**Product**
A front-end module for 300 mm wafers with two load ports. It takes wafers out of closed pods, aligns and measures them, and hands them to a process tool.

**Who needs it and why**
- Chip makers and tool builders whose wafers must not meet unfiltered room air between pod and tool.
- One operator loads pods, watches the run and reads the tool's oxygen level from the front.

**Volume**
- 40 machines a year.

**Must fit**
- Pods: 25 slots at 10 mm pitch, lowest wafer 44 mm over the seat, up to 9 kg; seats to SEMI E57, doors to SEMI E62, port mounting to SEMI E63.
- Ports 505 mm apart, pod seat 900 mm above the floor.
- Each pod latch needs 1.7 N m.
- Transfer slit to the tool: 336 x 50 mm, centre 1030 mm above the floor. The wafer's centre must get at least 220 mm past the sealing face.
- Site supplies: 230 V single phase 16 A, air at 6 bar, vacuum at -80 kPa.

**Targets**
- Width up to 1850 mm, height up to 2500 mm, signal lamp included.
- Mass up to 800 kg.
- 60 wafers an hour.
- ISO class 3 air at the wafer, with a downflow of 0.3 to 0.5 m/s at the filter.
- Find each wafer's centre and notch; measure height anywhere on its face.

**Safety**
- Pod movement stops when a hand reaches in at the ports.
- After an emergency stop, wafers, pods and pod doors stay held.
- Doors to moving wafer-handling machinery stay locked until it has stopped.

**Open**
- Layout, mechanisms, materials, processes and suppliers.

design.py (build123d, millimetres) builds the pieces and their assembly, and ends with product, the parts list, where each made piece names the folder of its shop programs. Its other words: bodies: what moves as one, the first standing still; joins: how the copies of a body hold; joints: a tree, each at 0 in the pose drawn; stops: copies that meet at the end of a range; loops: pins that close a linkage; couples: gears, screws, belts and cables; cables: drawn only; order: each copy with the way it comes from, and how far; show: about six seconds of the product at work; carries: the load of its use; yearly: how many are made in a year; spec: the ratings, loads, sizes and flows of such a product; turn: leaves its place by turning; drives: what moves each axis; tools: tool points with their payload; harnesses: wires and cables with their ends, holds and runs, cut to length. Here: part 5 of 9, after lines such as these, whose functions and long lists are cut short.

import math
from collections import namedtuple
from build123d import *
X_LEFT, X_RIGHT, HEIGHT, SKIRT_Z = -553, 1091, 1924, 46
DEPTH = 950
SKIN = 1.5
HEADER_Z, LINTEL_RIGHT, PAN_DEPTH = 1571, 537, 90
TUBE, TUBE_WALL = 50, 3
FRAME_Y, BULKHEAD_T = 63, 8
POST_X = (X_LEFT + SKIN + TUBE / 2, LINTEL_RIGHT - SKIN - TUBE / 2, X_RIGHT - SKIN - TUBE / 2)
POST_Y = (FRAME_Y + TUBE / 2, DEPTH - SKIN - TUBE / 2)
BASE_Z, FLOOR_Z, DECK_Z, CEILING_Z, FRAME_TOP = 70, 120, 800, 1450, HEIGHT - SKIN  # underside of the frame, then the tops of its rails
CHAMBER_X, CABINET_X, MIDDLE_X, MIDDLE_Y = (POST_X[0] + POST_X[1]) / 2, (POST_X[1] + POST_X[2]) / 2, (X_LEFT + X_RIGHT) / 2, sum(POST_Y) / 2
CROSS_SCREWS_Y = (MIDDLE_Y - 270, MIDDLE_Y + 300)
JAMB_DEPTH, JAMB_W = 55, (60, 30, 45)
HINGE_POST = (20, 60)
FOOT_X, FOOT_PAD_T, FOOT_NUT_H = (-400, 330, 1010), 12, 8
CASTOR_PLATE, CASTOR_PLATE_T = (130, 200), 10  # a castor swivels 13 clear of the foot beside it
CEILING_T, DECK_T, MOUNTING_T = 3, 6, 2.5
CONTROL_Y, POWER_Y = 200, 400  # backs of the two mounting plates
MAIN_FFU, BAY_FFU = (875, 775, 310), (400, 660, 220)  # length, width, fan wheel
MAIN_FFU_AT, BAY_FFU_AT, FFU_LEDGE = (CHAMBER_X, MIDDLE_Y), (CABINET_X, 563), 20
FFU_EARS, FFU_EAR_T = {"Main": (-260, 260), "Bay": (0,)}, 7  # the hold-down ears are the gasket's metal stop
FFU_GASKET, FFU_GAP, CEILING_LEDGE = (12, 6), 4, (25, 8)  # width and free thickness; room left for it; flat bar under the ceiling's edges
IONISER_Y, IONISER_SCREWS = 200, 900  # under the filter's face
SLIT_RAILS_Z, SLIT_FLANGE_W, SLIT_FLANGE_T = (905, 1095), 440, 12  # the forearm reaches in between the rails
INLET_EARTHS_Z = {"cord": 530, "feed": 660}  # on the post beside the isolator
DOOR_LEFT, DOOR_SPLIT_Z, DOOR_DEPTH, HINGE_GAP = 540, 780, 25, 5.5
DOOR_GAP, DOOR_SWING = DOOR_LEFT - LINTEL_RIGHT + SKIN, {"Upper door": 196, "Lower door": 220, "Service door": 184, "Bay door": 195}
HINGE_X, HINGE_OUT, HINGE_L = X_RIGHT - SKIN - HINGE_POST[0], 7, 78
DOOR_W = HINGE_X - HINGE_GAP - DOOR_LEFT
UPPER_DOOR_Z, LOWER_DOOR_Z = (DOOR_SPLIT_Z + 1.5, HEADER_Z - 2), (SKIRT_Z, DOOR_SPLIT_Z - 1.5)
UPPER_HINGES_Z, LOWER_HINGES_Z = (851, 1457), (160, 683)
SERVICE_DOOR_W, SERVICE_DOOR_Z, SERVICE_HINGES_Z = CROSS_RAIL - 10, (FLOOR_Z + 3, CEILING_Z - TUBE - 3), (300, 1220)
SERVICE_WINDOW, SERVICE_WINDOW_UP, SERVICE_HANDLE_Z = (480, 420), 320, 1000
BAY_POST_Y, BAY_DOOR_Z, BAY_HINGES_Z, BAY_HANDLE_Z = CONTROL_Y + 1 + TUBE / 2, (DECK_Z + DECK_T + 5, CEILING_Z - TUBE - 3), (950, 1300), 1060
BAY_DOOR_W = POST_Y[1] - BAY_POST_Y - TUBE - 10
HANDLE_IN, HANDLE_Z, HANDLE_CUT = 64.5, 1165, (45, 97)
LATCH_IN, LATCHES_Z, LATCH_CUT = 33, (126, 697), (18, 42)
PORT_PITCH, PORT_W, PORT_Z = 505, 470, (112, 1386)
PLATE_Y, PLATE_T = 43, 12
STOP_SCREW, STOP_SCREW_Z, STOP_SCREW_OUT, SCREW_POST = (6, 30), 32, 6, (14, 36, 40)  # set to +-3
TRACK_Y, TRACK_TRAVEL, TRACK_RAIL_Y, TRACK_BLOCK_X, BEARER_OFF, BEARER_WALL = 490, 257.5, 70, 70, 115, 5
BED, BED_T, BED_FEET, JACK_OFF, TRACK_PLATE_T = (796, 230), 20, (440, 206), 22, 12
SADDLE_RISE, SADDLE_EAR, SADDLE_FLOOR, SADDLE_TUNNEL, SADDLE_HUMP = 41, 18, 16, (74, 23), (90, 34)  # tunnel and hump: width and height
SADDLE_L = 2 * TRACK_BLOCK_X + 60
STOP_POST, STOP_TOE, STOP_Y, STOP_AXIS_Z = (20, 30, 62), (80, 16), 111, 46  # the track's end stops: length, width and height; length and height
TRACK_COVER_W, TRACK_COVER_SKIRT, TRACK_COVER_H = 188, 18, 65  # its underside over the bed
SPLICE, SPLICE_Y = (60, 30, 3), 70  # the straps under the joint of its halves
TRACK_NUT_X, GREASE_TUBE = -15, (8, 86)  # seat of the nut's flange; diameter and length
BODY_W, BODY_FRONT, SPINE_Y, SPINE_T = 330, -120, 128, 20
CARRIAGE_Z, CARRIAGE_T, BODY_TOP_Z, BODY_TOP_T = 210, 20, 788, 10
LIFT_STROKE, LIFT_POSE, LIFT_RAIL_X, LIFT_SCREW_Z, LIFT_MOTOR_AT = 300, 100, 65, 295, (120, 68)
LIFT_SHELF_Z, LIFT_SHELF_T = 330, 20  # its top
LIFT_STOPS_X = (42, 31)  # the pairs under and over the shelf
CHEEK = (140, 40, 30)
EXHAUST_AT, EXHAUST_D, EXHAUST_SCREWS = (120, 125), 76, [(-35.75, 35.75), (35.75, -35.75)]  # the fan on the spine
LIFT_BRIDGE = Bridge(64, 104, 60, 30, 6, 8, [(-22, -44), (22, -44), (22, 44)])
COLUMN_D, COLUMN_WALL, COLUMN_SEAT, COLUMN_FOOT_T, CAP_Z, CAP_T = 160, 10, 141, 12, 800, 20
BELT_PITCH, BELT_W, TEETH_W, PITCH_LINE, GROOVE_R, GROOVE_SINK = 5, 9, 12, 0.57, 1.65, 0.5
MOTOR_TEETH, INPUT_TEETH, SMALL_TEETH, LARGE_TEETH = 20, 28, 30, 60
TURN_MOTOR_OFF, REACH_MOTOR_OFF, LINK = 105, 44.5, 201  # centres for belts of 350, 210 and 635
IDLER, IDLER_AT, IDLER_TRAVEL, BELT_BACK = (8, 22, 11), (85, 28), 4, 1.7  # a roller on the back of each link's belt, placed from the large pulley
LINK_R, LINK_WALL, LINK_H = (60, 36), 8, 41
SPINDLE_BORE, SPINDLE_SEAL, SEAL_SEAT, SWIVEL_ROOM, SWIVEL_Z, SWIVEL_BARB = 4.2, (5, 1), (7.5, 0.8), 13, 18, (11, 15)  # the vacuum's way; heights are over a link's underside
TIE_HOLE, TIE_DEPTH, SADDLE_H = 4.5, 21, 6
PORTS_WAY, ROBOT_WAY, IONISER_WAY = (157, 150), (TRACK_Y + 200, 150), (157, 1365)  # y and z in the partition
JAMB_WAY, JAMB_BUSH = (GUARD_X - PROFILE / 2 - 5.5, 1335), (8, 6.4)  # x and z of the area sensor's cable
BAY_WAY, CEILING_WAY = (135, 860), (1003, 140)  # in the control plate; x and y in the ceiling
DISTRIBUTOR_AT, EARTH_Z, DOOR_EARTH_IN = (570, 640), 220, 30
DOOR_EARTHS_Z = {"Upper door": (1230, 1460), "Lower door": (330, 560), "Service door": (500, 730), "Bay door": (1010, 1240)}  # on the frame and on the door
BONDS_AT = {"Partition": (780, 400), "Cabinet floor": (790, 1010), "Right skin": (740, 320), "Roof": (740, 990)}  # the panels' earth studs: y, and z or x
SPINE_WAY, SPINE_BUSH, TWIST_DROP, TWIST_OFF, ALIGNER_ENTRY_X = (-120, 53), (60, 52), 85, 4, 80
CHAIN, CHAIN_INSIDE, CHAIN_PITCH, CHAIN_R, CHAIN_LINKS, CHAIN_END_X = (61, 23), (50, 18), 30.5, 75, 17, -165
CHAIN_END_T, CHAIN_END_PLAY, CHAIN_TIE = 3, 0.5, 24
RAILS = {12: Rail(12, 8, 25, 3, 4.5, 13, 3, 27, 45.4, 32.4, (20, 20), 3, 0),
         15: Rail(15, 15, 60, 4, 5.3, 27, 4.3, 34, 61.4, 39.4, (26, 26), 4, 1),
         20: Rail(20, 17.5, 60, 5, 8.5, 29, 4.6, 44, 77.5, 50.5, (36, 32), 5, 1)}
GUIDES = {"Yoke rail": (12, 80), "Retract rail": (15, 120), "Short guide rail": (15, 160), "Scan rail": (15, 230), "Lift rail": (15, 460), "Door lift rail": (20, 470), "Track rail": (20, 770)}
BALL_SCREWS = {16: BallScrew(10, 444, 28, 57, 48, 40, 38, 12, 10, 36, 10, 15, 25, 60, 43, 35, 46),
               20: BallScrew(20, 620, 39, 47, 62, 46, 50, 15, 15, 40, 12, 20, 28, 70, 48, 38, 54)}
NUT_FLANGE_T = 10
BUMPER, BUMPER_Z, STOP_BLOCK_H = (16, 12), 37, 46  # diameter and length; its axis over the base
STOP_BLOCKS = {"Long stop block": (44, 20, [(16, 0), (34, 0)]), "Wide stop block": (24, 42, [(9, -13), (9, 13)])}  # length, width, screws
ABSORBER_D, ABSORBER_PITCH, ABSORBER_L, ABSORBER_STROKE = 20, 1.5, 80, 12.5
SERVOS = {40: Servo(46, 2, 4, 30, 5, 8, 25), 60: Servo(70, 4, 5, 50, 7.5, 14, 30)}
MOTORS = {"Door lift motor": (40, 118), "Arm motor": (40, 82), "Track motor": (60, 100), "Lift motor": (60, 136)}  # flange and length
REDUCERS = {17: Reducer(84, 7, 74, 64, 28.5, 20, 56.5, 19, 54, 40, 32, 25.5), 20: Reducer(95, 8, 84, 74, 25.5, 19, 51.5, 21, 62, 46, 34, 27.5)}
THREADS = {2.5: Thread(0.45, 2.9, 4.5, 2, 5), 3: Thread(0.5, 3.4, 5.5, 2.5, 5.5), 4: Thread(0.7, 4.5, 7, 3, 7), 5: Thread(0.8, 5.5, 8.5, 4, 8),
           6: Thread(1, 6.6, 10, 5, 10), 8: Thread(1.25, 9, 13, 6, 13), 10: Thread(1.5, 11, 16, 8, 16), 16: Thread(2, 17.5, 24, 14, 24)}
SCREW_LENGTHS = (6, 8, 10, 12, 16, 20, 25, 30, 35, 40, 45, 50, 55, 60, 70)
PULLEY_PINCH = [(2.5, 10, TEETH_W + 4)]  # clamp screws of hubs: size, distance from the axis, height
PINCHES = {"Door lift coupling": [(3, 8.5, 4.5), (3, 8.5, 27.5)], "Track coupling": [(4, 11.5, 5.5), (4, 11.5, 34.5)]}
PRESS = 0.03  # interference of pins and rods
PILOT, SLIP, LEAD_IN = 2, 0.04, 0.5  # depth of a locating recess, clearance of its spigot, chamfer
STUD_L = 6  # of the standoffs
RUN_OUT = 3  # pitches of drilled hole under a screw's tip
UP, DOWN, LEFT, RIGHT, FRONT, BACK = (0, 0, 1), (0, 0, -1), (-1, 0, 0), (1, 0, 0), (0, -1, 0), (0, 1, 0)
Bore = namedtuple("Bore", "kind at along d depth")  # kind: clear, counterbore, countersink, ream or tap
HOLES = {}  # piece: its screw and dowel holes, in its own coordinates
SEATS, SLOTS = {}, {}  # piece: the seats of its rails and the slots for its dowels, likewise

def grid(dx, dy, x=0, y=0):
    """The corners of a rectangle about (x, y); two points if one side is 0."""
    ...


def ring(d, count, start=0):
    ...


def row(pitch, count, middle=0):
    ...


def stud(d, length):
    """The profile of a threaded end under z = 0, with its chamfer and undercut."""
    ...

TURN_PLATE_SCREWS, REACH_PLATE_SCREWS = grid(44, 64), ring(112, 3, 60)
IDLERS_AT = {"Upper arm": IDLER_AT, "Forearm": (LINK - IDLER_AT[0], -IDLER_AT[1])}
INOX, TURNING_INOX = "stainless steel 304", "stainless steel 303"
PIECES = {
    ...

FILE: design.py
    "Isolator switch": {"bought": "main switch 32 A, 2-pole, with ring nut M22", "material": "PA6", "finish": "dark grey plastic", "grams": 160},
    "Mains gland": {"bought": "cable gland M25 for 9 to 16 mm cable", "material": "PA6", "finish": "grey plastic", "grams": 22},
    "Gland nut": {"bought": "lock nut M25 x 1.5", "material": "PA6", "finish": "grey plastic", "grams": 4},
    "Bulkhead union": {"bought": "push-in bulkhead union M16 x 1, 6 mm tube, stainless", "material": INOX, "finish": "stainless steel", "grams": 30},
    "Union nut": {"bought": "panel nut M16 x 1", "material": INOX, "finish": "stainless steel", "grams": 6},
}

# ---- Fitting: every copy is placed once, in the order of assembly

PLACES, BODIES, ORDER = {}, {"frame": []}, []
JOINS, JOINTS, STOPS, LOOPS, COUPLES, DRIVES, TOOLS, MATES, FLOWS = ([] for _ in range(9))
STUDS = {}  # piece: its threads, each marked as male or not
SADDLES = {}  # the tie saddles by the name of their place
CAP, BUTTON, SUNK = "Cap screw", "Button screw", "Countersunk screw"
STANDARDS = {CAP: "ISO4762", BUTTON: "ISO7380", SUNK: "ISO10642", "Set screw": "ISO4026", "Dowel": "ISO2338"}


def place(x=0, y=0, z=0, up=UP, along=None):
    """A place whose own z points to up and whose x lies along; on a wall, its y points to the ceiling."""
    return Location(Plane((x, y, z), along or (RIGHT if up[2] else Vector(UP).cross(Vector(up))), up))


def plain(vector, digits=3):
    return tuple(round(v, digits) + 0.0 for v in vector)


def piece_of(copy):
    return copy.rpartition("-")[0]


def place_of(copy):
    return PLACES[piece_of(copy)][int(copy.rpartition("-")[2]) - 1]


def fastener(kind, size, locked=False):
    """A size that is locked in one place is bought with its nylon patch for all; an adhesive would crack the ABS covers."""
    piece = f"{kind} {size}"
    if locked or piece not in PIECES:
        PIECES[piece] = {"bought": f"{STANDARDS[kind]} {size}" + ", nylon patch" * locked, "finish": "stainless steel"}
    return piece


class Bench:
    """Fits copies to one body, in the coordinates of one module or face."""

    def __init__(self, origin=Location(), body="frame", steps=ORDER):
        self.origin, self.body, self.steps = origin, body, steps

    def at(self, *where, **ways):
        return Bench(self.origin * place(*where, **ways), self.body, self.steps)

    def turn(self, degrees):
        return Bench(self.origin * Rot(0, 0, degrees), self.body, self.steps)

    def on(self, body):
        return Bench(self.origin, body, self.steps)

    def point(self, x=0, y=0, z=0):
        return plain((self.origin * Pos(x, y, z)).position)

    def way(self, vector):
        return plain((self.origin * Pos(*vector)).position - self.origin.position, 6)

    def add(self, piece):
        PLACES.setdefault(piece, []).append(self.origin)
        BODIES.setdefault(self.body, []).append(f"{piece}-{len(PLACES[piece])}")
        return BODIES[self.body][-1]

    def step(self, names, way=UP, travel=60):
        """way is the side that the copies come from, or a list of moves from their place outward."""
        way_in = {"path": [self.way(move) for move in way]} if isinstance(way, list) else {"from": self.way(way), "travel": travel}
        self.steps.append({"put": names, **(way_in if self.steps else {})})
        return names

    def put(self, piece, way=UP, travel=60, **joins):
        """Fits one copy; joins are written as weld=[copies]."""
        copy, = self.step([self.add(piece)], way, travel)
        JOINS.extend([copy, other, kind] for kind, others in joins.items() for other in others)
        return copy

    def spread(self, piece, spots, way=UP, travel=60, **joins):
        names = self.step([self.at(*spot).add(piece) for spot in spots], way, travel)
        JOINS.extend([copy, other, kind] for copy in names for kind, others in joins.items() for other in others)
        return names

    def unit(self, fixed, moving, body, way=UP, travel=60):
        """Fits the fixed and the moving part of a bought unit."""
        return self.step([self.add(fixed), self.on(body).add(moving)], way, travel)

    def belt(self, piece):
        self.steps.append({"put": [self.add(piece)], "in_place": "wound"})
        return self.steps[-1]["put"][0]

    def aside(self):
        return Bench(self.origin, self.body, [])

    def fit(self, group, name, way=UP, travel=200):
        self.steps.append({"group": name, "steps": group.steps})
        self.step(["@" + name], way, travel)

    def own(self, copy, *spot):
        """A point of this bench in a copy's own coordinates."""
        return (place_of(copy).inverse() * self.origin * Pos(*spot)).position

    def bore(self, copy, kind, spots, z, d, depth):
        """Enters holes that run down from height z."""
        for x, y in spots:
            mouth = self.own(copy, x, y, z)
            hole = Bore(kind, plain(mouth), plain(self.own(copy, x, y, z - 1) - mouth, 6), round(d, 2), round(depth, 2))
            if hole not in HOLES.setdefault(piece_of(copy), []):
                HOLES[piece_of(copy)].append(hole)

    def thread(self, copy, d, z0, z1, pitch=None, male=True, spot=(0, 0)):
        entry = {"male": male, "d": d, "pitch": pitch or THREADS[d].pitch, "from": plain(self.own(copy, *spot, z0)), "to": plain(self.own(copy, *spot, z1))}
        if entry not in STUDS.setdefault(piece_of(copy), []):
            STUDS[piece_of(copy)].append(entry)

    def screws(self, kind, d, spots, through, into, grip, sink=0, bite=None, way=UP, wall=None):
        """Screws come down through copies that are grip thick into threads that begin at z = 0."""
        bite = bite or 1.5 * d + 2
        length = max(n for n in SCREW_LENGTHS if n <= grip - sink + bite)
        for copy in through:
            self.bore(copy, "clear", spots, grip, THREADS[d].clear, grip)
        if sink:
            self.bore(through[0], "counterbore", spots, grip, (1.9 * d if kind == BUTTON else THREADS[d].head) + (0.5 if d < 5 else 1), sink)
        if kind == SUNK:
            self.bore(through[0], "countersink", spots, grip, 2.24 * d, 0.62 * d)
        self.bore(into, "tap", spots, 0, d, wall or length - grip + sink + RUN_OUT * THREADS[d].pitch)
        locked = self.body != "frame" and grip - sink < d  # too short a grip to stay tight on what moves
        self.at(z=grip - sink).spread(fastener(kind, f"M{d}x{length}", locked), spots, way, length + sink + 2)

    def studs(self, piece, spots, into, d, length, z=0, pitch=None):
        """Copies whose own thread goes into the face at height z."""
        names = self.spread(piece, spots, UP, length - z + 3)
        self.thread(names[0], d, z, z - length, pitch, spot=spots[0])
        self.bore(into, "tap", spots, z, d, length + RUN_OUT * THREADS[d].pitch)
        return names

    def standoffs(self, d, length, spots, into):
        piece = f"Standoff M{d}x{length}"
        PIECES[piece] = {"bought": f"hexagon standoff M{d} x {length}, male and female", "material": TURNING_INOX, "finish": "stainless steel", "grams": round(0.0064 * THREADS[d].flats ** 2 * length, 1)}
        return dict(zip(spots, self.studs(piece, spots, into, d, STUD_L)))

    def screw_on(self, kind, d, bases, through, grip, **sizes):
        """One screw into each of several standoffs or inserts."""
        for spot, base in bases.items():
            self.screws(kind, d, [spot], through, base, grip, **sizes)

    def set_screw(self, d, length, into, wall, piece=None):
        """Its tip lies on the origin."""
        self.bore(into, "tap", [(0, 0)], wall, d, wall + 2)
        self.at(z=length).put(piece or fastener("Set screw", f"M{d}x{length}"), UP, wall + 1)

    def dowel_seats(self, copy, spots, z, d, depth):
        """A hole and a slot that run down from height z."""
        hole, slot = (self.own(copy, *spot, z) for spot in spots)
        self.bore(copy, "ream", spots[:1], z, d, depth)
        SLOTS.setdefault(piece_of(copy), {})[plain(slot)] = Plane(plain(slot), plain(slot - hole), plain(self.own(copy, *spots[1], z - 1) - slot)), d, depth

    def dowels(self, d, length, spots, through, into, grip):
        """Two dowels slide down through a hole and a slot in a copy that is grip thick, and are pressed into the one that begins at z = 0."""
        depth = max(length / 2, length - grip)
        self.dowel_seats(through, spots, grip, d, grip)
        self.bore(into, "ream", spots, 0, d - PRESS, depth + 1)
        self.at(z=-depth).spread(fastener("Dowel", f"{d}x{length}"), spots, UP, grip + depth + 2, press=[into])

    def saddle(self, name, base):
        """A bonded saddle for a cable that runs along y."""
        SADDLES[name] = self.put("Tie saddle", glue=[base])

    def hub(self, piece, shaft, way):
        """A coupling or pulley, clamped on a shaft by screws across its slits."""
        copy = self.put(piece, way, 30, clamp=[shaft])
        for d, y, z in PINCHES.get(piece, PULLEY_PINCH):
            self.at(-0.5, y, z, RIGHT).screws(CAP, d, [(0, 0)], [copy], copy, 16, 12, 6)
        return copy

    def joint(self, name, kind, axis, span=None, **words):
        """A joint at the origin; it moves the body of the same name."""
        JOINTS.append({"name": name, "type": kind, "on": self.body, "moves": name, "at": self.point(), "axis": self.way(axis), **({"range": span} if span else {}), **words})

    def guide(self, piece, base, body, places, end=-1, nipples=(1,)):
        """A rail along x; its blocks slide on from one end. nipples: the way that each block's grease nipple points."""
        size, length = GUIDES[piece]
        r, middle = RAILS[size], self.own(base, 0, 0, 0)
        seat = self.at(z=-r.seat)
        rail = seat.put(piece, UP, 30)
        SEATS.setdefault(piece_of(base), set()).add((plain(middle), plain(self.own(base, *RIGHT) - middle), plain(self.own(base, *UP) - middle), length, size))
        seat.screws(CAP, r.screw, [(x, 0) for x in row(r.pitch, (length - 12) // r.pitch + 1)], [rail], base, r.h, r.sink)
        return [seat.at(x).turn(90 - 90 * way).on(body).put(f"Guide block {size}", (way * end, 0, 0), (length + r.block_l) / 2 + 2 - end * x)
                for x, way in list(zip(places, nipples))[::end]][::end]

    def end_stop(self, piece, base, joint, at, struck, wall=None):
        """A bumper whose tip lies over the origin, on a block that stands toward +x."""
        seat = self.at(BUMPER[1])
        group = seat.aside()
        holder = group.put(piece)
        bumper, = group.at(z=BUMPER_Z, up=LEFT).studs("Bumper", [(0, 0)], holder, 5, STUD_L)
        seat.fit(group, holder.lower(), UP, 60)
        seat.screws(CAP, 6, STOP_BLOCKS[piece][2], [holder], base, STOP_BLOCK_H, 10, 9, wall=wall)
        STOPS.append({"joint": joint, "at": at, "between": [struck, bumper]})

    def stop_screw(self, base, joint, at, struck, wall=None):
        """A locked screw whose tip lies over the origin, in a post that stands toward +x."""
        (d, _), (length, _, height) = STOP_SCREW, SCREW_POST
        seat, tip = self.at(STOP_SCREW_OUT + length / 2), self.at(z=STOP_SCREW_Z, up=RIGHT)
        post = seat.put("Stop post")
        seat.screws(CAP, 5, grid(0, 22), [post], base, height, 8, 8, wall=wall)
        screw = tip.put("Stop screw", UP, STOP_SCREW_OUT + length + 2)
        tip.thread(screw, d, 0, STOP_SCREW_OUT + length)
        tip.bore(post, "tap", [(0, 0)], STOP_SCREW_OUT + length, d, length)
        STOPS.append({"joint": joint, "at": at, "between": [struck, screw]})

    def bonded_panel(self, piece, stud, *way):
        """A coated sheet with its earth stud, which is welded on before coating."""
        group = self.aside()
        panel = group.put(piece)
        EARTHS[piece].append(Bench(stud.origin, self.body, group.steps).put("Earth stud", weld=[panel]))
        self.fit(group, piece.lower(), *way)
        return panel

    def servo(self, name, plate, rotor, bite=None):
        """A motor on the face z = 0, its shaft pointing down through the plate."""
        s = SERVOS[MOTORS[name][0]]
        case, shaft = self.unit(f"{name} case", f"{name} shaft", rotor, UP, s.shaft_l + 5)
        self.screws(CAP, s.screw, ring(s.circle, s.holes, 45), [case], plate, s.flange_t, bite=bite)
        self.joint(rotor, "hinge", UP)
        return case, shaft

    def ball_screw(self, size, base, slide, rotor, nut_at, nut_up, hub, hub_at, bracket=None):
        """A screw along z in two supports whose feet lie toward -y, with a coupling or pulley on its end."""
        s, group = BALL_SCREWS[size], self.aside()
        seat = group.at(z=nut_at, up=nut_up).on(slide)
        screw, nut_copy = group.step([group.on(rotor).add(f"Ball screw {size}"), seat.add(f"Ball nut {size}")])
        if bracket:
            bracket = seat.put(bracket, UP, s.thread)
            seat.at(up=DOWN).screws(CAP, 5, grid(s.circle * math.cos(math.pi / 6), s.circle / 2), [nut_copy], bracket, NUT_FLANGE_T, bite=10)
        ends = {"Fixed": (-s.journal_l / 2, DOWN, 13), "Free": (s.thread + 11, UP, 0)}
        supports = [group.at(z=z).unit(f"{kind} support {size}", f"{kind} bearing {size}", rotor, way, 70) for kind, (z, way, _) in ends.items()]
        JOINS.extend([rings, screw, "press"] for _, rings in supports)
        hub = group.at(0, 0, *hub_at).on(rotor).hub(hub, screw, (0, 0, -hub_at[1][2]))
        self.fit(group, rotor, BACK, 80)
        for (housing, _), (z, _, pitch) in zip(supports, ends.values()):
            self.at(0, -s.axis, z, BACK).screws(CAP, 6, grid(s.holes, pitch), [housing], base, s.ears, bite=10)
        return screw, nut_copy, hub, bracket


def drive(joint, motor, rated, peak, speed, brake=False):
    DRIVES.append({"joint": joint, "by": list(motor), "rated": rated, "peak": peak, "speed": speed, "brake": brake})


def couple(follows, driver, ratio, between, **words):
    COUPLES.append({"follows": follows, "drive": driver, "ratio": ratio, "between": between, **words})


machine = Bench()
POSTS, LONG, SHORT, CROSS, SLIT_RAILS, JAMBS, BEARERS = {}, {}, {}, {}, {}, [], []  # the frame's members; rails go by their place and the height of their top
EARTHS = {}  # the earth studs of the frame and the rear skin, and those at both ends of each door's or panel's bond
Door = namedtuple("Door", "piece side width heights hinges latches hinge_post latch_post")
BULKHEAD, HINGE_POST_COPY, BAY_POST, DECK, CABINET_FLOOR = "Bulkhead-1", "Hinge post-1", "Bay post-1", "Bay deck-1", "Cabinet floor-1"


def doors():
    """A door's side has its origin on the hinge post's edge, x toward that post and y inward."""
    front, left, right = machine.at(HINGE_X), machine.at(X_LEFT, POST_Y[0] + TUBE / 2).turn(-90), machine.at(X_RIGHT, POST_Y[1] - TUBE / 2).turn(90)
    low_latches = {f"lower door latch {k + 1}": ("Latch", LATCH_IN, z) for k, z in enumerate(LATCHES_Z)}
    return [Door("Upper door", front, DOOR_W, UPPER_DOOR_Z, UPPER_HINGES_Z, {"upper door handle": ("Handle", HANDLE_IN, HANDLE_Z)}, HINGE_POST_COPY, JAMBS[2]),
            Door("Lower door", front, DOOR_W, LOWER_DOOR_Z, LOWER_HINGES_Z, low_latches, HINGE_POST_COPY, JAMBS[2]),
            Door("Service door", left, SERVICE_DOOR_W, SERVICE_DOOR_Z, SERVICE_HINGES_Z, {"service door handle": ("Handle", HANDLE_IN, SERVICE_HANDLE_Z)}, *[POSTS[POST_X[0], y] for y in POST_Y]),
            Door("Bay door", right, BAY_DOOR_W, BAY_DOOR_Z, BAY_HINGES_Z, {"bay door handle": ("Handle", HANDLE_IN, BAY_HANDLE_Z)}, POSTS[POST_X[2], POST_Y[1]], BAY_POST)]


def fit_frame():
    # MIG welded, then tapped and powder coated
    for x in POST_X:
        for y in POST_Y:
            POSTS[x, y] = machine.at(x, y, (BASE_Z + FRAME_TOP) / 2).add("Frame post")
    machine.step(list(POSTS.values()))
    for top in (FLOOR_Z, DECK_Z, CEILING_Z, FRAME_TOP):
        level = machine.at(z=top - TUBE / 2)
        for x in POST_X[top == DECK_Z:]:
            CROSS[x, top] = level.at(x, MIDDLE_Y, up=BACK).put("Cross rail", RIGHT, 80, weld=[POSTS[x, y] for y in POST_Y])
        for y in POST_Y[top == DECK_Z:]:
            SHORT[y, top] = level.at(CABINET_X, y, up=RIGHT).put("Short rail", LEFT if y < MIDDLE_Y else RIGHT, 80, weld=[POSTS[x, y] for x in POST_X[1:]])
            if top != DECK_Z:
                LONG[y, top] = level.at(CHAMBER_X, y, up=RIGHT).put("Long rail", LEFT if y < MIDDLE_Y else RIGHT, 80, weld=[POSTS[x, y] for x in POST_X[:2]])
    for y, top in ((POWER_Y, FLOOR_Z), (POWER_Y, DECK_Z), (CONTROL_Y, CEILING_Z)):
        SHORT[y, top] = machine.at(CABINET_X, y + TUBE / 2, top - TUBE / 2, RIGHT).put("Short rail", BACK, 80, weld=[CROSS[x, top] for x in POST_X[1:]])
    for y in row(2 * BEARER_OFF, 2, TRACK_Y):
        BEARERS.append(machine.at(CHAMBER_X, y, FLOOR_Z - TUBE / 2, RIGHT).put("Track bearer", BACK, 80, weld=[CROSS[x, FLOOR_Z] for x in POST_X[:2]]))
    for z in SLIT_RAILS_Z:
        SLIT_RAILS[z] = machine.at(CHAMBER_X, POST_Y[1], z, RIGHT).put("Slit rail", RIGHT, 80, weld=[POSTS[x, POST_Y[1]] for x in POST_X[:2]])
    machine.at(POST_X[2], BAY_POST_Y, (DECK_Z + CEILING_Z - TUBE) / 2).put("Bay post", RIGHT, 80, weld=[CROSS[POST_X[2], top] for top in (DECK_Z, CEILING_Z)])
    for piece, x, y, rails in (("Long ledge", CHAMBER_X, POST_Y[0], LONG), ("Long ledge", CHAMBER_X, POST_Y[1], LONG), ("Short ledge", CABINET_X, POST_Y[1], SHORT)):
        inward = math.copysign((TUBE + CEILING_LEDGE[0]) / 2, MIDDLE_Y - y)
        machine.at(x, y + inward, CEILING_Z - CEILING_LEDGE[1] / 2, RIGHT).put(piece, BACK, 30, weld=[rails[y, CEILING_Z]])
    front = [LONG[POST_Y[0], top] for top in (FLOOR_Z, CEILING_Z)]
    mullion = machine.at(0, POST_Y[0], (FLOOR_Z + CEILING_Z - TUBE) / 2).put("Mullion", FRONT, 80, weld=front)
    machine.at(0, FRAME_Y - BULKHEAD_T, BASE_Z, FRONT).put("Bulkhead", weld=[mullion, *front, *[POSTS[x, POST_Y[0]] for x in POST_X[:2]]])
    for piece, x in (("Left jamb", X_LEFT + JAMB_W[0] / 2), ("Middle jamb", 0), ("Right jamb", LINTEL_RIGHT - SKIN - JAMB_W[2] / 2)):
        JAMBS.append(machine.at(x, JAMB_DEPTH / 2, (SKIRT_Z + PORT_Z[1]) / 2).put(piece, FRONT, weld=[BULKHEAD]))
    machine.at(0, PLATE_Y + PLATE_T, PORT_Z[0]).spread("Port ledge", grid(PORT_PITCH, 0), FRONT, weld=[BULKHEAD])
    machine.at(HINGE_X + HINGE_POST[0] / 2, FRAME_Y - HINGE_POST[1] / 2, (SKIRT_Z + HEADER_Z - 1) / 2).put("Hinge post", FRONT, weld=[POSTS[POST_X[2], POST_Y[0]]])
    for door in doors():
        for _, _, z in door.latches.values():
            door.side.at(-HINGE_GAP - door.width - DOOR_GAP, 26.8, z).put("Latch keeper", FRONT, weld=[door.latch_post])
        deep = 50 if door.hinge_post == HINGE_POST_COPY else 39  # on the flat of the post's face, behind the door's edge
        EARTHS[door.piece] = [door.side.at(0, deep, DOOR_EARTHS_Z[door.piece][0], LEFT).put("Earth stud", weld=[door.hinge_post])]
    EARTHS["frame"] = machine.at(POST_X[2] - TUBE / 2, POST_Y[0], EARTH_Z, LEFT).put("Earth stud", weld=[POSTS[POST_X[2], POST_Y[0]]])
    for name, z in INLET_EARTHS_Z.items():
        EARTHS[name] = machine.at(POST_X[2] - TUBE / 2, POST_Y[1] - 10, z, LEFT).put("Earth stud", weld=[POSTS[POST_X[2], POST_Y[1]]])
    for piece, member, *spot in (("Partition", POSTS[POST_X[1], POST_Y[1]], POST_X[1] - TUBE / 2, POST_Y[1], BONDS_AT["Partition"][1], LEFT),
                                 ("Cabinet floor", SHORT[POST_Y[1], FLOOR_Z], BONDS_AT["Cabinet floor"][1], POST_Y[1], FLOOR_Z, UP),
                                 ("Right skin", POSTS[POST_X[2], POST_Y[1]], POST_X[2] - TUBE / 2, POST_Y[1] - 10, BONDS_AT["Right skin"][1], LEFT),
                                 ("Roof", SHORT[POST_Y[1], FRAME_TOP], BONDS_AT["Roof"][1], POST_Y[1] - 10, FRAME_TOP - TUBE, DOWN)):
        EARTHS[piece] = [machine.at(*spot).put("Earth stud", weld=[member])]
    pads, plates, corner = {}, {}, [(TUBE + size) / 2 for size in CASTOR_PLATE]
    for y, inward in zip(POST_Y, (1, -1)):
        for x in FOOT_X:
            rail = (LONG if x < POST_X[1] else SHORT)[y, FLOOR_Z]
            pads[x, y] = machine.at(x, y, BASE_Z).put("Foot pad", DOWN, 20, weld=[rail])
            machine.at(x, y, BASE_Z, DOWN).bore(rail, "clear", [(0, 0)], 0, 20, TUBE_WALL)
        for x, side, rails in ((POST_X[0], 1, LONG), (POST_X[2], -1, SHORT)):
            spot = (x + side * corner[0], y + inward * corner[1], FLOOR_Z - CASTOR_PLATE_T - 4)
            plates[spot] = machine.at(*spot).put("Castor plate", weld=[CROSS[x, FLOOR_Z], rails[y, FLOOR_Z]])
    for spot, plate in plates.items():
        seat = machine.at(*spot)
        seat.thread(seat.put("Castor", DOWN), 16, 0, CASTOR_PLATE_T)
        seat.bore(plate, "tap", [(0, 0)], CASTOR_PLATE_T, 16, CASTOR_PLATE_T)
    for spot, pad in pads.items():
        seat = machine.at(*spot)
        seat.thread(seat.put("Levelling foot", DOWN), 16, BASE_Z - FOOT_PAD_T, 100)
        seat.bore(pad, "tap", [(0, 0)], BASE_Z, 16, FOOT_PAD_T)

def fit_walls():
    wall = machine.at(POST_X[1] - TUBE / 2, MIDDLE_Y, 0, LEFT)
    deck = machine.at(z=DECK_Z)
    deck.at(CABINET_X, MIDDLE_Y).put("Bay deck", LEFT, X_RIGHT - X_LEFT + 20)
    partition = wall.at(0, FLOOR_Z, SKIN).bonded_panel("Partition", machine.at(POST_X[1] - TUBE / 2 - SKIN, *BONDS_AT["Partition"], LEFT), BACK, HEIGHT)
    for top in (DECK_Z, CEILING_Z):
        wall.screws(BUTTON, 5, [(MIDDLE_Y - y, top - TUBE / 2) for y in CROSS_SCREWS_Y], [partition], CROSS[POST_X[1], top], SKIN)
    wall.at(z=SKIN).spread("Wall grommet", [(MIDDLE_Y - y, z) for y, z in (PORTS_WAY, ROBOT_WAY, IONISER_WAY)], snap=[partition])
    floor = machine.at(z=FLOOR_Z)
    for piece, y, bearer, side in zip(("Front floor", "Rear floor"), POST_Y, BEARERS, (-1, 1)):
        sheet = floor.at(CHAMBER_X, y).put(piece)
        floor.screws(BUTTON, 5, grid(760, 0, CHAMBER_X, y - 12 * side), [sheet], LONG[y, FLOOR_Z], SKIN)
        floor.screws(BUTTON, 5, grid(900, 0, CHAMBER_X, TRACK_Y + side * (BEARER_OFF + 13)), [sheet], bearer, SKIN)
    seat = floor.at(CHAIN_END_X - 12, ROBOT_WAY[0], SKIN)
    seat.at(-10, up=DOWN).screws(BUTTON, 3, grid(0, (CHAIN[0] + CHAIN_INSIDE[0]) / 2), [sheet], seat.put("Energy chain"), SKIN)
    floor.at(CABINET_X, MIDDLE_Y).bonded_panel("Cabinet floor", floor.at(*BONDS_AT["Cabinet floor"][::-1], SKIN), RIGHT, 620)
    way = machine.at(JAMB_WAY[0], 0, JAMB_WAY[1], FRONT)
    way.bore(JAMBS[2], "clear", [(0, 0)], 0, JAMB_BUSH[0], TUBE_WALL)
    way.put("Jamb bush", snap=[JAMBS[2]])
    for x in POST_X[1:]:
        floor.screws(BUTTON, 5, [(x, y) for y in CROSS_SCREWS_Y], [CABINET_FLOOR], CROSS[x, FLOOR_Z], SKIN)
        deck.screws(BUTTON, 5, [(x, BAY_POST_Y + 45), (x, CROSS_SCREWS_Y[1])], [DECK], CROSS[x, DECK_Z], DECK_T)


def fit_ceiling():
    top = machine.at(z=CEILING_Z)
    ceiling = top.put("Ceiling plate", LEFT, X_RIGHT - X_LEFT + 20)
    for x in POST_X[::2]:
        top.screws(BUTTON, 5, [(x, y) for y in CROSS_SCREWS_Y], [ceiling], CROSS[x, CEILING_Z], CEILING_T)
    top.at(*CEILING_WAY, CEILING_T).put("Cable grommet", snap=[ceiling])
    under = top.at(CHAMBER_X, IONISER_Y, up=DOWN)
    under.screws(BUTTON, 4, grid(IONISER_SCREWS, 0), [under.put("Ioniser bar")], ceiling, 3, way=[(0, 0, 100), (0, -DEPTH, 0)])
    for name, (length, _, _), spot, torque in (("Main", MAIN_FFU, MAIN_FFU_AT, 0.6), ("Bay", BAY_FFU, BAY_FFU_AT, 0.3)):
        seat, rotor = top.at(*spot, CEILING_T), f"{name.lower()} fan"
        seat.put(f"{name} gasket", [(0, 0, 10), (0, DEPTH, 0)], glue=[ceiling])
        panel, *motor = seat.step([seat.add(f"{name} filter"), seat.add(f"{name} fan box"), seat.on(rotor).add(f"{name} fan")], [(0, 0, 10), (0, DEPTH, 0)])
        seat.screws(CAP, 5, [(x, y) for x in row(length + 28, 2) for y in FFU_EARS[name]], [panel], ceiling, FFU_EAR_T, bite=5)
        seat.at(z=160).joint(rotor, "hinge", UP)
        drive(rotor, motor, torque, 1.5 * torque, 8400)


def fit_handler():
    """Track and robot are built and run in on a bench, and go in by the service door's opening."""
    stand = machine.at(0, TRACK_Y).aside()
    bed, carriage, spine = fit_track(stand)
    fit_robot(stand.on("track"), carriage, spine)
    machine.fit(stand, "robot", [(0, 0, 10), (-1100, 0, 0)])
    for bearer, y in zip(BEARERS, row(BED_FEET[1], 2, TRACK_Y)):
        for x in row(BED_FEET[0] + 2 * JACK_OFF, 2):
            machine.at(x, y, FLOOR_Z).set_screw(8, 16, bed, BED_T)  # levels the bed against the screw beside it
        machine.at(z=FLOOR_Z).screws(CAP, 8, grid(BED_FEET[0], 0, y=y), [bed], bearer, BED_T, 9, 10)


def fit_track(stand):
    """The track and the robot's empty body; gives bed, carriage and spine."""
    s, r = BALL_SCREWS[20], RAILS[20]
    floor = stand.at(z=FLOOR_Z)
    bed = floor.put("Track bed")
    top, blocks = floor.at(z=BED_T), {}
    top.joint("track", "slide", RIGHT, [-TRACK_TRAVEL, TRACK_TRAVEL])
    for y in row(2 * TRACK_RAIL_Y, 2):
        blocks[y] = top.at(0, y).guide("Track rail", bed, "track", row(2 * TRACK_BLOCK_X, 2), nipples=(-1, 1))
    axis = top.at(-s.thread / 2, 0, s.axis, RIGHT)
    screw, nut_copy, coupling, bracket = axis.ball_screw(20, bed, "track", "track screw", s.thread / 2 + TRACK_NUT_X, UP, "Track coupling", (-s.journal_l - 5, DOWN), "Track nut bracket")
    end = top.at(-BED[0] / 2, 0, s.axis, LEFT)
    plate = end.at(z=TRACK_PLATE_T).put("Track motor plate")
    end.screws(CAP, 6, grid(76, 0, y=-s.axis - BED_T / 2), [plate], bed, TRACK_PLATE_T, bite=13)
    motor = end.at(z=TRACK_PLATE_T).turn(90).servo("Track motor", plate, "track screw")
    JOINS.append([coupling, motor[1], "clamp"])
    couple("track screw", "track", 360 / s.lead, [screw, nut_copy], unit=True)
    drive("track", motor, 350, 1050, 800)
    top.at(TRACK_NUT_X - NUT_FLANGE_T / 2, -s.flange / 2, s.axis, FRONT).on("track").studs("Grease tube", [(0, 0)], nut_copy, 6, 5)
    seat = top.at(z=r.top).on("track")
    saddle = seat.put("Track saddle")
    for y, pair in blocks.items():
        for x, guide_copy in zip(row(2 * TRACK_BLOCK_X, 2), pair):
            seat.screws(CAP, r.tap, grid(*r.holes, x, y), [saddle], guide_copy, SADDLE_FLOOR, 6, 6)
    seat.at(z=SADDLE_TUNNEL[1]).screws(CAP, 6, grid(0, 56), [saddle], bracket, SADDLE_HUMP[1] - SADDLE_TUNNEL[1], 6.5, 12)
    for side in (1, -1):
        corner = top.turn(90 - 90 * side).at(BED[0] / 2, STOP_Y)
        stop = corner.put("Track stop")
        corner.screws(CAP, 8, grid(36, 0, -50, -6), [stop], bed, STOP_TOE[1])
        reach = (BED[0] - SADDLE_L) / 2 - TRACK_TRAVEL
        button = corner.at(-reach, 0, STOP_AXIS_Z, RIGHT)
        absorber = button.put("Shock absorber")
        button.thread(absorber, ABSORBER_D, ABSORBER_STROKE, reach, ABSORBER_PITCH)
        button.thread(stop, ABSORBER_D, reach, reach - STOP_POST[0], ABSORBER_PITCH, male=False)
        STOPS.append({"joint": "track", "at": side * TRACK_TRAVEL, "between": [saddle, absorber]})
    roof = top.at(z=TRACK_COVER_H)
    group = roof.aside()
    left = group.at(z=SKIN).put("Left track cover")
    straps = dict(zip(row(2 * SPLICE_Y, 2), group.spread("Cover strap", grid(0, 2 * SPLICE_Y), DOWN)))
    right = group.at(z=SKIN).put("Right track cover")
    for x, half in zip(row(SPLICE[0] / 2, 2), (left, right)):
        group.screw_on(BUTTON, 4, {(x, y): strap for y, strap in straps.items()}, [half], SKIN, bite=5, wall=SPLICE[2])
    roof.fit(group, "track cover", UP, 100)
    roof.screws(BUTTON, 4, grid(0, 72, -(BED[0] + TRACK_PLATE_T) / 2), [left], plate, SKIN)
    top.at(BED[0] / 2, 0, -BED_T / 2, RIGHT).screws(BUTTON, 4, grid(100, 0), [right], bed, SKIN)

    body = stand.at(z=CARRIAGE_Z).on("track")
    group = body.aside()
    carriage = group.put("Robot carriage")
    spine = group.at(0, SPINE_Y, CARRIAGE_T, FRONT).put("Robot spine", BACK)
    foot = group.at(0, SPINE_Y + SPINE_T / 2, CARRIAGE_T, DOWN)
    foot.dowels(6, 20, grid(180, 0), carriage, spine, CARRIAGE_T)
    foot.screws(CAP, 8, [(x, 0) for x in row(135, 3)], [carriage], spine, CARRIAGE_T, 9, 14)
    group.at(SPINE_WAY[0], SPINE_Y + SPINE_T, CARRIAGE_T + SPINE_WAY[1], BACK).put("Spine bush", snap=[spine])
    seat = group.at(EXHAUST_AT[0], SPINE_Y + SPINE_T, CARRIAGE_T + EXHAUST_AT[1], BACK)
    seat.screws(CAP, 4, EXHAUST_SCREWS, [seat.put("Exhaust fan")], spine, 50, bite=10)
    back = group.at(CHAIN_END_X, SPINE_Y + SPINE_T, FLOOR_Z + SKIN + 2 * CHAIN_R + CHAIN[1] + CHAIN_END_PLAY + CHAIN_END_T - CARRIAGE_Z)
    angle = back.put("Chain bracket", BACK)
    back.at(7, 0, 30, BACK).screws(BUTTON, 4, grid(0, 24), [angle], spine, 3)
    link = back.at(-CHAIN_TIE, ROBOT_WAY[0] - TRACK_Y - SPINE_Y - SPINE_T)
    link.at(up=DOWN).screws(SUNK, 4, grid(0, 30), [link.put("Chain end", DOWN)], angle, CHAIN_END_T, bite=5)
    link.at(CHAIN_TIE, 0, 3).bore(angle, "clear", grid(0, 24), 0, TIE_HOLE, 3)
    body.fit(group, "robot body")
    body.dowels(6, 20, grid(0, BED[1] - SADDLE_EAR), carriage, saddle, CARRIAGE_T)
    body.screws(CAP, 8, grid(2 * TRACK_BLOCK_X, BED[1] - SADDLE_EAR), [carriage], saddle, CARRIAGE_T, 9, 14)
    return bed, carriage, spine


def fit_reducer(seat, name, size, joint, way):
    """A hollow strain wave unit on z = 0 with the pulley of its input; gives housing, output and pulley."""
    r, rotor = REDUCERS[size], f"{joint} input"
    housing, output, shaft = seat.step([seat.add(f"{name} reducer housing"), seat.on(joint).add(f"{name} reducer output"), seat.on(rotor).add(f"{name} reducer input")], way)
    end = seat.at(z=r.out_z - r.length).on(rotor)
    pulley = end.put(f"{name} pulley", DOWN, 20)
    end.at(up=DOWN).screws(CAP, 3, ring(r.in_circle, 3), [pulley], shaft, TEETH_W + 1, bite=7)
    seat.joint(rotor, "hinge", DOWN)
    couple(rotor, joint, 50 if joint == "turn" else -50, [shaft, output], unit=True)
    return housing, output, pulley


def fit_belt_stage(level, joint, pulley, motor, centres):
    """The motor's pulley on +x for the belt to a reducer's input; gives both pulleys; z = 0 is the lower edge of the teeth."""
    seat = level.at(centres).on(f"{joint} motor")
    if joint == "turn":  # 50 to 1 in all: 360 degrees a second at 3000 rpm
        drive(joint, motor, 11, 33, 360)
        return [seat.hub("Turn motor pulley", motor[1], DOWN), pulley]
    drive(joint, motor, 15, 34, 180)
    return [seat.at(z=TEETH_W, up=DOWN).hub("Arm motor pulley", motor[1], DOWN), pulley]


def fit_robot(body, carriage, spine):
    s, r = BALL_SCREWS[16], RAILS[15]
    lift, span = body.at(z=LIFT_POSE).on("lift"), (-LIFT_POSE, LIFT_STROKE - LIFT_POSE)
    cheek_z, screw_y = LIFT_SHELF_Z - PILOT + CHEEK[0] / 2, SPINE_Y - s.axis
    body.at(0, screw_y, cheek_z + LIFT_POSE).joint("lift", "slide", UP, span)
    blocks = {x: body.at(x, SPINE_Y, cheek_z + LIFT_STROKE / 2, FRONT, UP).guide("Lift rail", spine, "lift", row(70, 2, LIFT_POSE - LIFT_STROKE / 2), 1, (-1, 1)) for x in row(2 * LIFT_RAIL_X, 2)}
    axis, nut_z, belt_z = body.at(0, screw_y, LIFT_SCREW_Z, UP, LEFT), LIFT_SHELF_Z - LIFT_SHELF_T + LIFT_POSE, CARRIAGE_Z + CARRIAGE_T + 9
    screw, nut_copy, driven, _ = axis.ball_screw(16, spine, "lift", "lift screw", nut_z - LIFT_SCREW_Z, UP, "Lift screw pulley", (belt_z - LIFT_SCREW_Z, UP))
    axis.joint("lift screw", "hinge", UP)
    couple("lift screw", "lift", -360 / s.lead, [screw, nut_copy], unit=True)
    base = body.at(z=CARRIAGE_Z + CARRIAGE_T)
    group = base.at(*LIFT_MOTOR_AT).aside()
    bridge = group.put("Lift motor bridge")
    motor = group.at(z=LIFT_BRIDGE.height + LIFT_BRIDGE.wall).turn(180).servo("Lift motor", bridge, "lift motor", 6)
    driver = group.at(z=9).on("lift motor").hub("Lift motor pulley", motor[1], DOWN)
    base.fit(group, "lift motor")
    base.at(*LIFT_MOTOR_AT).screws(CAP, 5, LIFT_BRIDGE.screws, [], carriage, LIFT_BRIDGE.foot)
    belt = base.at(0, screw_y, 9, UP, (LIFT_MOTOR_AT[0], LIFT_MOTOR_AT[1] - screw_y, 0)).belt("Lift belt")
    couple("lift motor", "lift screw", 1, [driver, driven], belt=belt)
    drive("lift", motor, 680, 2000, 450, True)

    # Lift shelf with the turning drive and the column
    group = lift.at(z=LIFT_SHELF_Z).aside()
    shelf, big = group.put("Lift shelf"), REDUCERS[20]
    cheeks = {x: group.at(x, SPINE_Y - r.top, cheek_z - LIFT_SHELF_Z, FRONT, UP).put("Lift cheek", RIGHT) for x in blocks}
    for x, cheek in cheeks.items():
        group.at(x, SPINE_Y - r.top - CHEEK[2] / 2, -PILOT, DOWN).screws(CAP, 8, grid(20, 0), [shelf], cheek, LIFT_SHELF_T - PILOT, 9, 11)
    housing, output, pulley = fit_reducer(group, "Turn", 20, "turn", UP)
    group.screws(CAP, 3, ring(big.circle, 6), [housing], shelf, big.flange_t, bite=8)
    sub = group.at(-TURN_MOTOR_OFF, 0, -LIFT_SHELF_T).aside()
    plate = sub.put("Turn motor plate")
    motor = sub.turn(90).servo("Arm motor", plate, "turn motor", 5)
    level = group.at(z=big.out_z - big.length - 1 - TEETH_W).turn(180)
    group.fit(sub, "turn motor", DOWN, 110)
    group.at(-TURN_MOTOR_OFF, 0, -LIFT_SHELF_T, DOWN).screws(CAP, 4, TURN_PLATE_SCREWS, [], shelf, 5)
    wheels = fit_belt_stage(level, "turn", pulley, motor, TURN_MOTOR_OFF)
    couple("turn motor", "turn input", -1, wheels, belt=level.belt("Turn belt"))
    group.at(-28, -60, -LIFT_SHELF_T / 2, FRONT).screws(BUTTON, 4, grid(60, 0), [group.put("Twist bracket", FRONT)], shelf, 2)
    lift.fit(group, "lift shelf", FRONT)
    for x, pair in blocks.items():
        for z, guide_copy in zip(row(70, 2, cheek_z), pair):
            lift.at(x, SPINE_Y - r.top, z, FRONT).screws(CAP, r.tap, grid(*r.holes), [cheeks[x]], guide_copy, CHEEK[2], 5, 5)
    lift.at(0, screw_y, LIFT_SHELF_Z - LIFT_SHELF_T, DOWN).screws(CAP, 5, [ring(s.circle, 8)[k] for k in (0, 1, 3, 4)], [nut_copy], shelf, NUT_FLANGE_T, bite=10, way=[(0, 0, 80), (0, 300, 0)])
    for half, z, way, at in zip(LIFT_STOPS_X, (LIFT_SHELF_Z - LIFT_SHELF_T, LIFT_SHELF_Z - PILOT + LIFT_STROKE), (DOWN, UP), span):
        for x in (-half, half):
            body.at(x, SPINE_Y, z, FRONT, way).end_stop("Long stop block", spine, "lift", at, shelf)
    lift.at(z=LIFT_SHELF_Z + big.out_z).joint("turn", "hinge", UP, [-225, 225])
    seat = lift.at(z=LIFT_SHELF_Z + big.out_z).on("turn")
    group, wall = seat.aside(), ring(COLUMN_D - COLUMN_WALL, 4, 45)
    foot, column = group.put("Column foot"), group.at(z=COLUMN_FOOT_T).put("Robot column")
    group.at(z=COLUMN_FOOT_T, up=DOWN).screws(CAP, 5, wall, [foot], column, COLUMN_FOOT_T)
    seat.fit(group, "column", UP, 480)
    seat.screws(CAP, 4, ring(big.out_circle, 6), [foot], output, COLUMN_FOOT_T + 3, 5, 6, [(0, 0, 480)])

    # Column cap with the reach drive
    top, small = lift.at(z=CAP_Z).on("turn"), REDUCERS[17]
    group = top.aside()
    cap = group.put("Column cap")
    housing, output, pulley = fit_reducer(group.at(z=-small.flange_t), "Reach", 17, "reach", DOWN)
    group.at(up=DOWN).screws(CAP, 3, ring(small.circle, 6), [housing], cap, small.flange_t, bite=9)
    legs = group.at(up=DOWN).standoffs(4, 65, REACH_PLATE_SCREWS, cap)
    sub = group.at(z=-65).aside()
    plate = sub.put("Reach motor plate")
    motor = sub.at(REACH_MOTOR_OFF, 0, -5, DOWN).turn(90).servo("Arm motor", plate, "reach motor", 5)
    belt_z = small.out_z - small.length - small.flange_t - 1 - TEETH_W
    wheels = fit_belt_stage(sub.at(z=65 + belt_z), "reach", pulley, motor, REACH_MOTOR_OFF)
    group.fit(sub, "reach motor", DOWN, 60)
    group.at(z=-65, up=DOWN).screw_on(CAP, 4, legs, [], 5)
    couple("reach motor", "reach input", INPUT_TEETH / MOTOR_TEETH, wheels, belt=group.at(z=belt_z).belt("Reach belt"))
    top.fit(group, "reach drive", UP, 170)
    top.screws(CAP, 5, wall, [cap], column, CAP_T - 6, bite=11)
    edge = body.at(z=BODY_TOP_Z)
    lid = edge.put("Robot top", UP, 160)
    edge.screws(CAP, 5, [(x, SPINE_Y + SPINE_T / 2) for x in row(130, 3)], [lid], spine, BODY_TOP_T, 5.5)
    body.at(0, SPINE_Y + SPINE_T, BODY_TOP_Z - 30, BACK).bore(spine, "tap", grid(200, 0), 0, 10, SPINE_T)  # for two lifting eyes
    cover = body.at(z=CARRIAGE_Z).put("Robot cover", FRONT, 230)
    for way, side in ((LEFT, -1), (RIGHT, 1)):
        for y, z, into in ((-60, CARRIAGE_Z + CARRIAGE_T / 2, carriage), (-60, BODY_TOP_Z + BODY_TOP_T / 2, lid), (SPINE_Y + SPINE_T / 2, (CARRIAGE_Z + BODY_TOP_Z) / 2, spine)):
            body.at(side * BODY_W / 2, y, z, way).screws(BUTTON, 4, [(0, 0)], [cover], into, 1)
    fit_arm(lift.on("turn").turn(90), cap, output)


def fit_bearing(seat, housing, body, way):
    outer, inner = seat.unit("Arm bearing outer ring", "Arm bearing inner ring", body, way, 45)
    JOINS.append([outer, housing, "press"])
    return inner


def fit_swivel(link, spindle, body):
    """A rotary elbow in the lower end of a spindle; its barb points back along the link. A hexagon key through the spindle's bore screws it in."""
    seat = link.at(LINK, 0, SWIVEL_Z, DOWN, LEFT)
    _, stem = seat.unit("Rotary elbow body", "Rotary elbow stem", body, UP, 30)
    seat.thread(stem, 5, 0, -4)
    seat.bore(spindle, "tap", [(0, 0)], 0, 5, 6.5)


def fit_idler_stud(link, arm):
    roof = link.at(*IDLERS_AT[piece_of(arm)], LINK_H - LINK_WALL)
    stud_copy = roof.put(f"{piece_of(arm)} stud", DOWN)
    roof.screws(CAP, 4, [(0, 0)], [], stud_copy, LINK_WALL - 4, bite=6)
    return stud_copy


def close_link(link, arm, stud_copy, belt_z, r0, r1):
    """With the link in place and open below, the idler goes on and is pushed across its slot until the belt rings at its note. The cover's screws lie clear of what is under the link."""
    name, (x, y) = piece_of(arm), IDLERS_AT[piece_of(arm)]
    seat = link.at(x, y, belt_z + (TEETH_W - IDLER[2]) / 2)
    inner, _ = seat.unit("Idler inner ring", "Idler outer ring", f"{name.lower()} idler", [(0, 0, -IDLER[2] - 1), (20, -y / 4, 0), (0, 0, -40)])
    JOINS.append([inner, stud_copy, "glue"])
    seat.joint(f"{name.lower()} idler", "hinge", UP)
    lean, wall = math.asin((r0 - r1) / LINK), (r0 + r1 - LINK_WALL) / 2
    spots = [*grid(0, 2 * wall * math.cos(lean), LINK / 2 + wall * math.sin(lean)), (LINK + r1 - LINK_WALL / 2, 0)]
    link.at(up=DOWN).screws(BUTTON, 3, spots, [link.put(f"{name} cover", RIGHT, LINK + r1 + 5)], arm, SKIN)
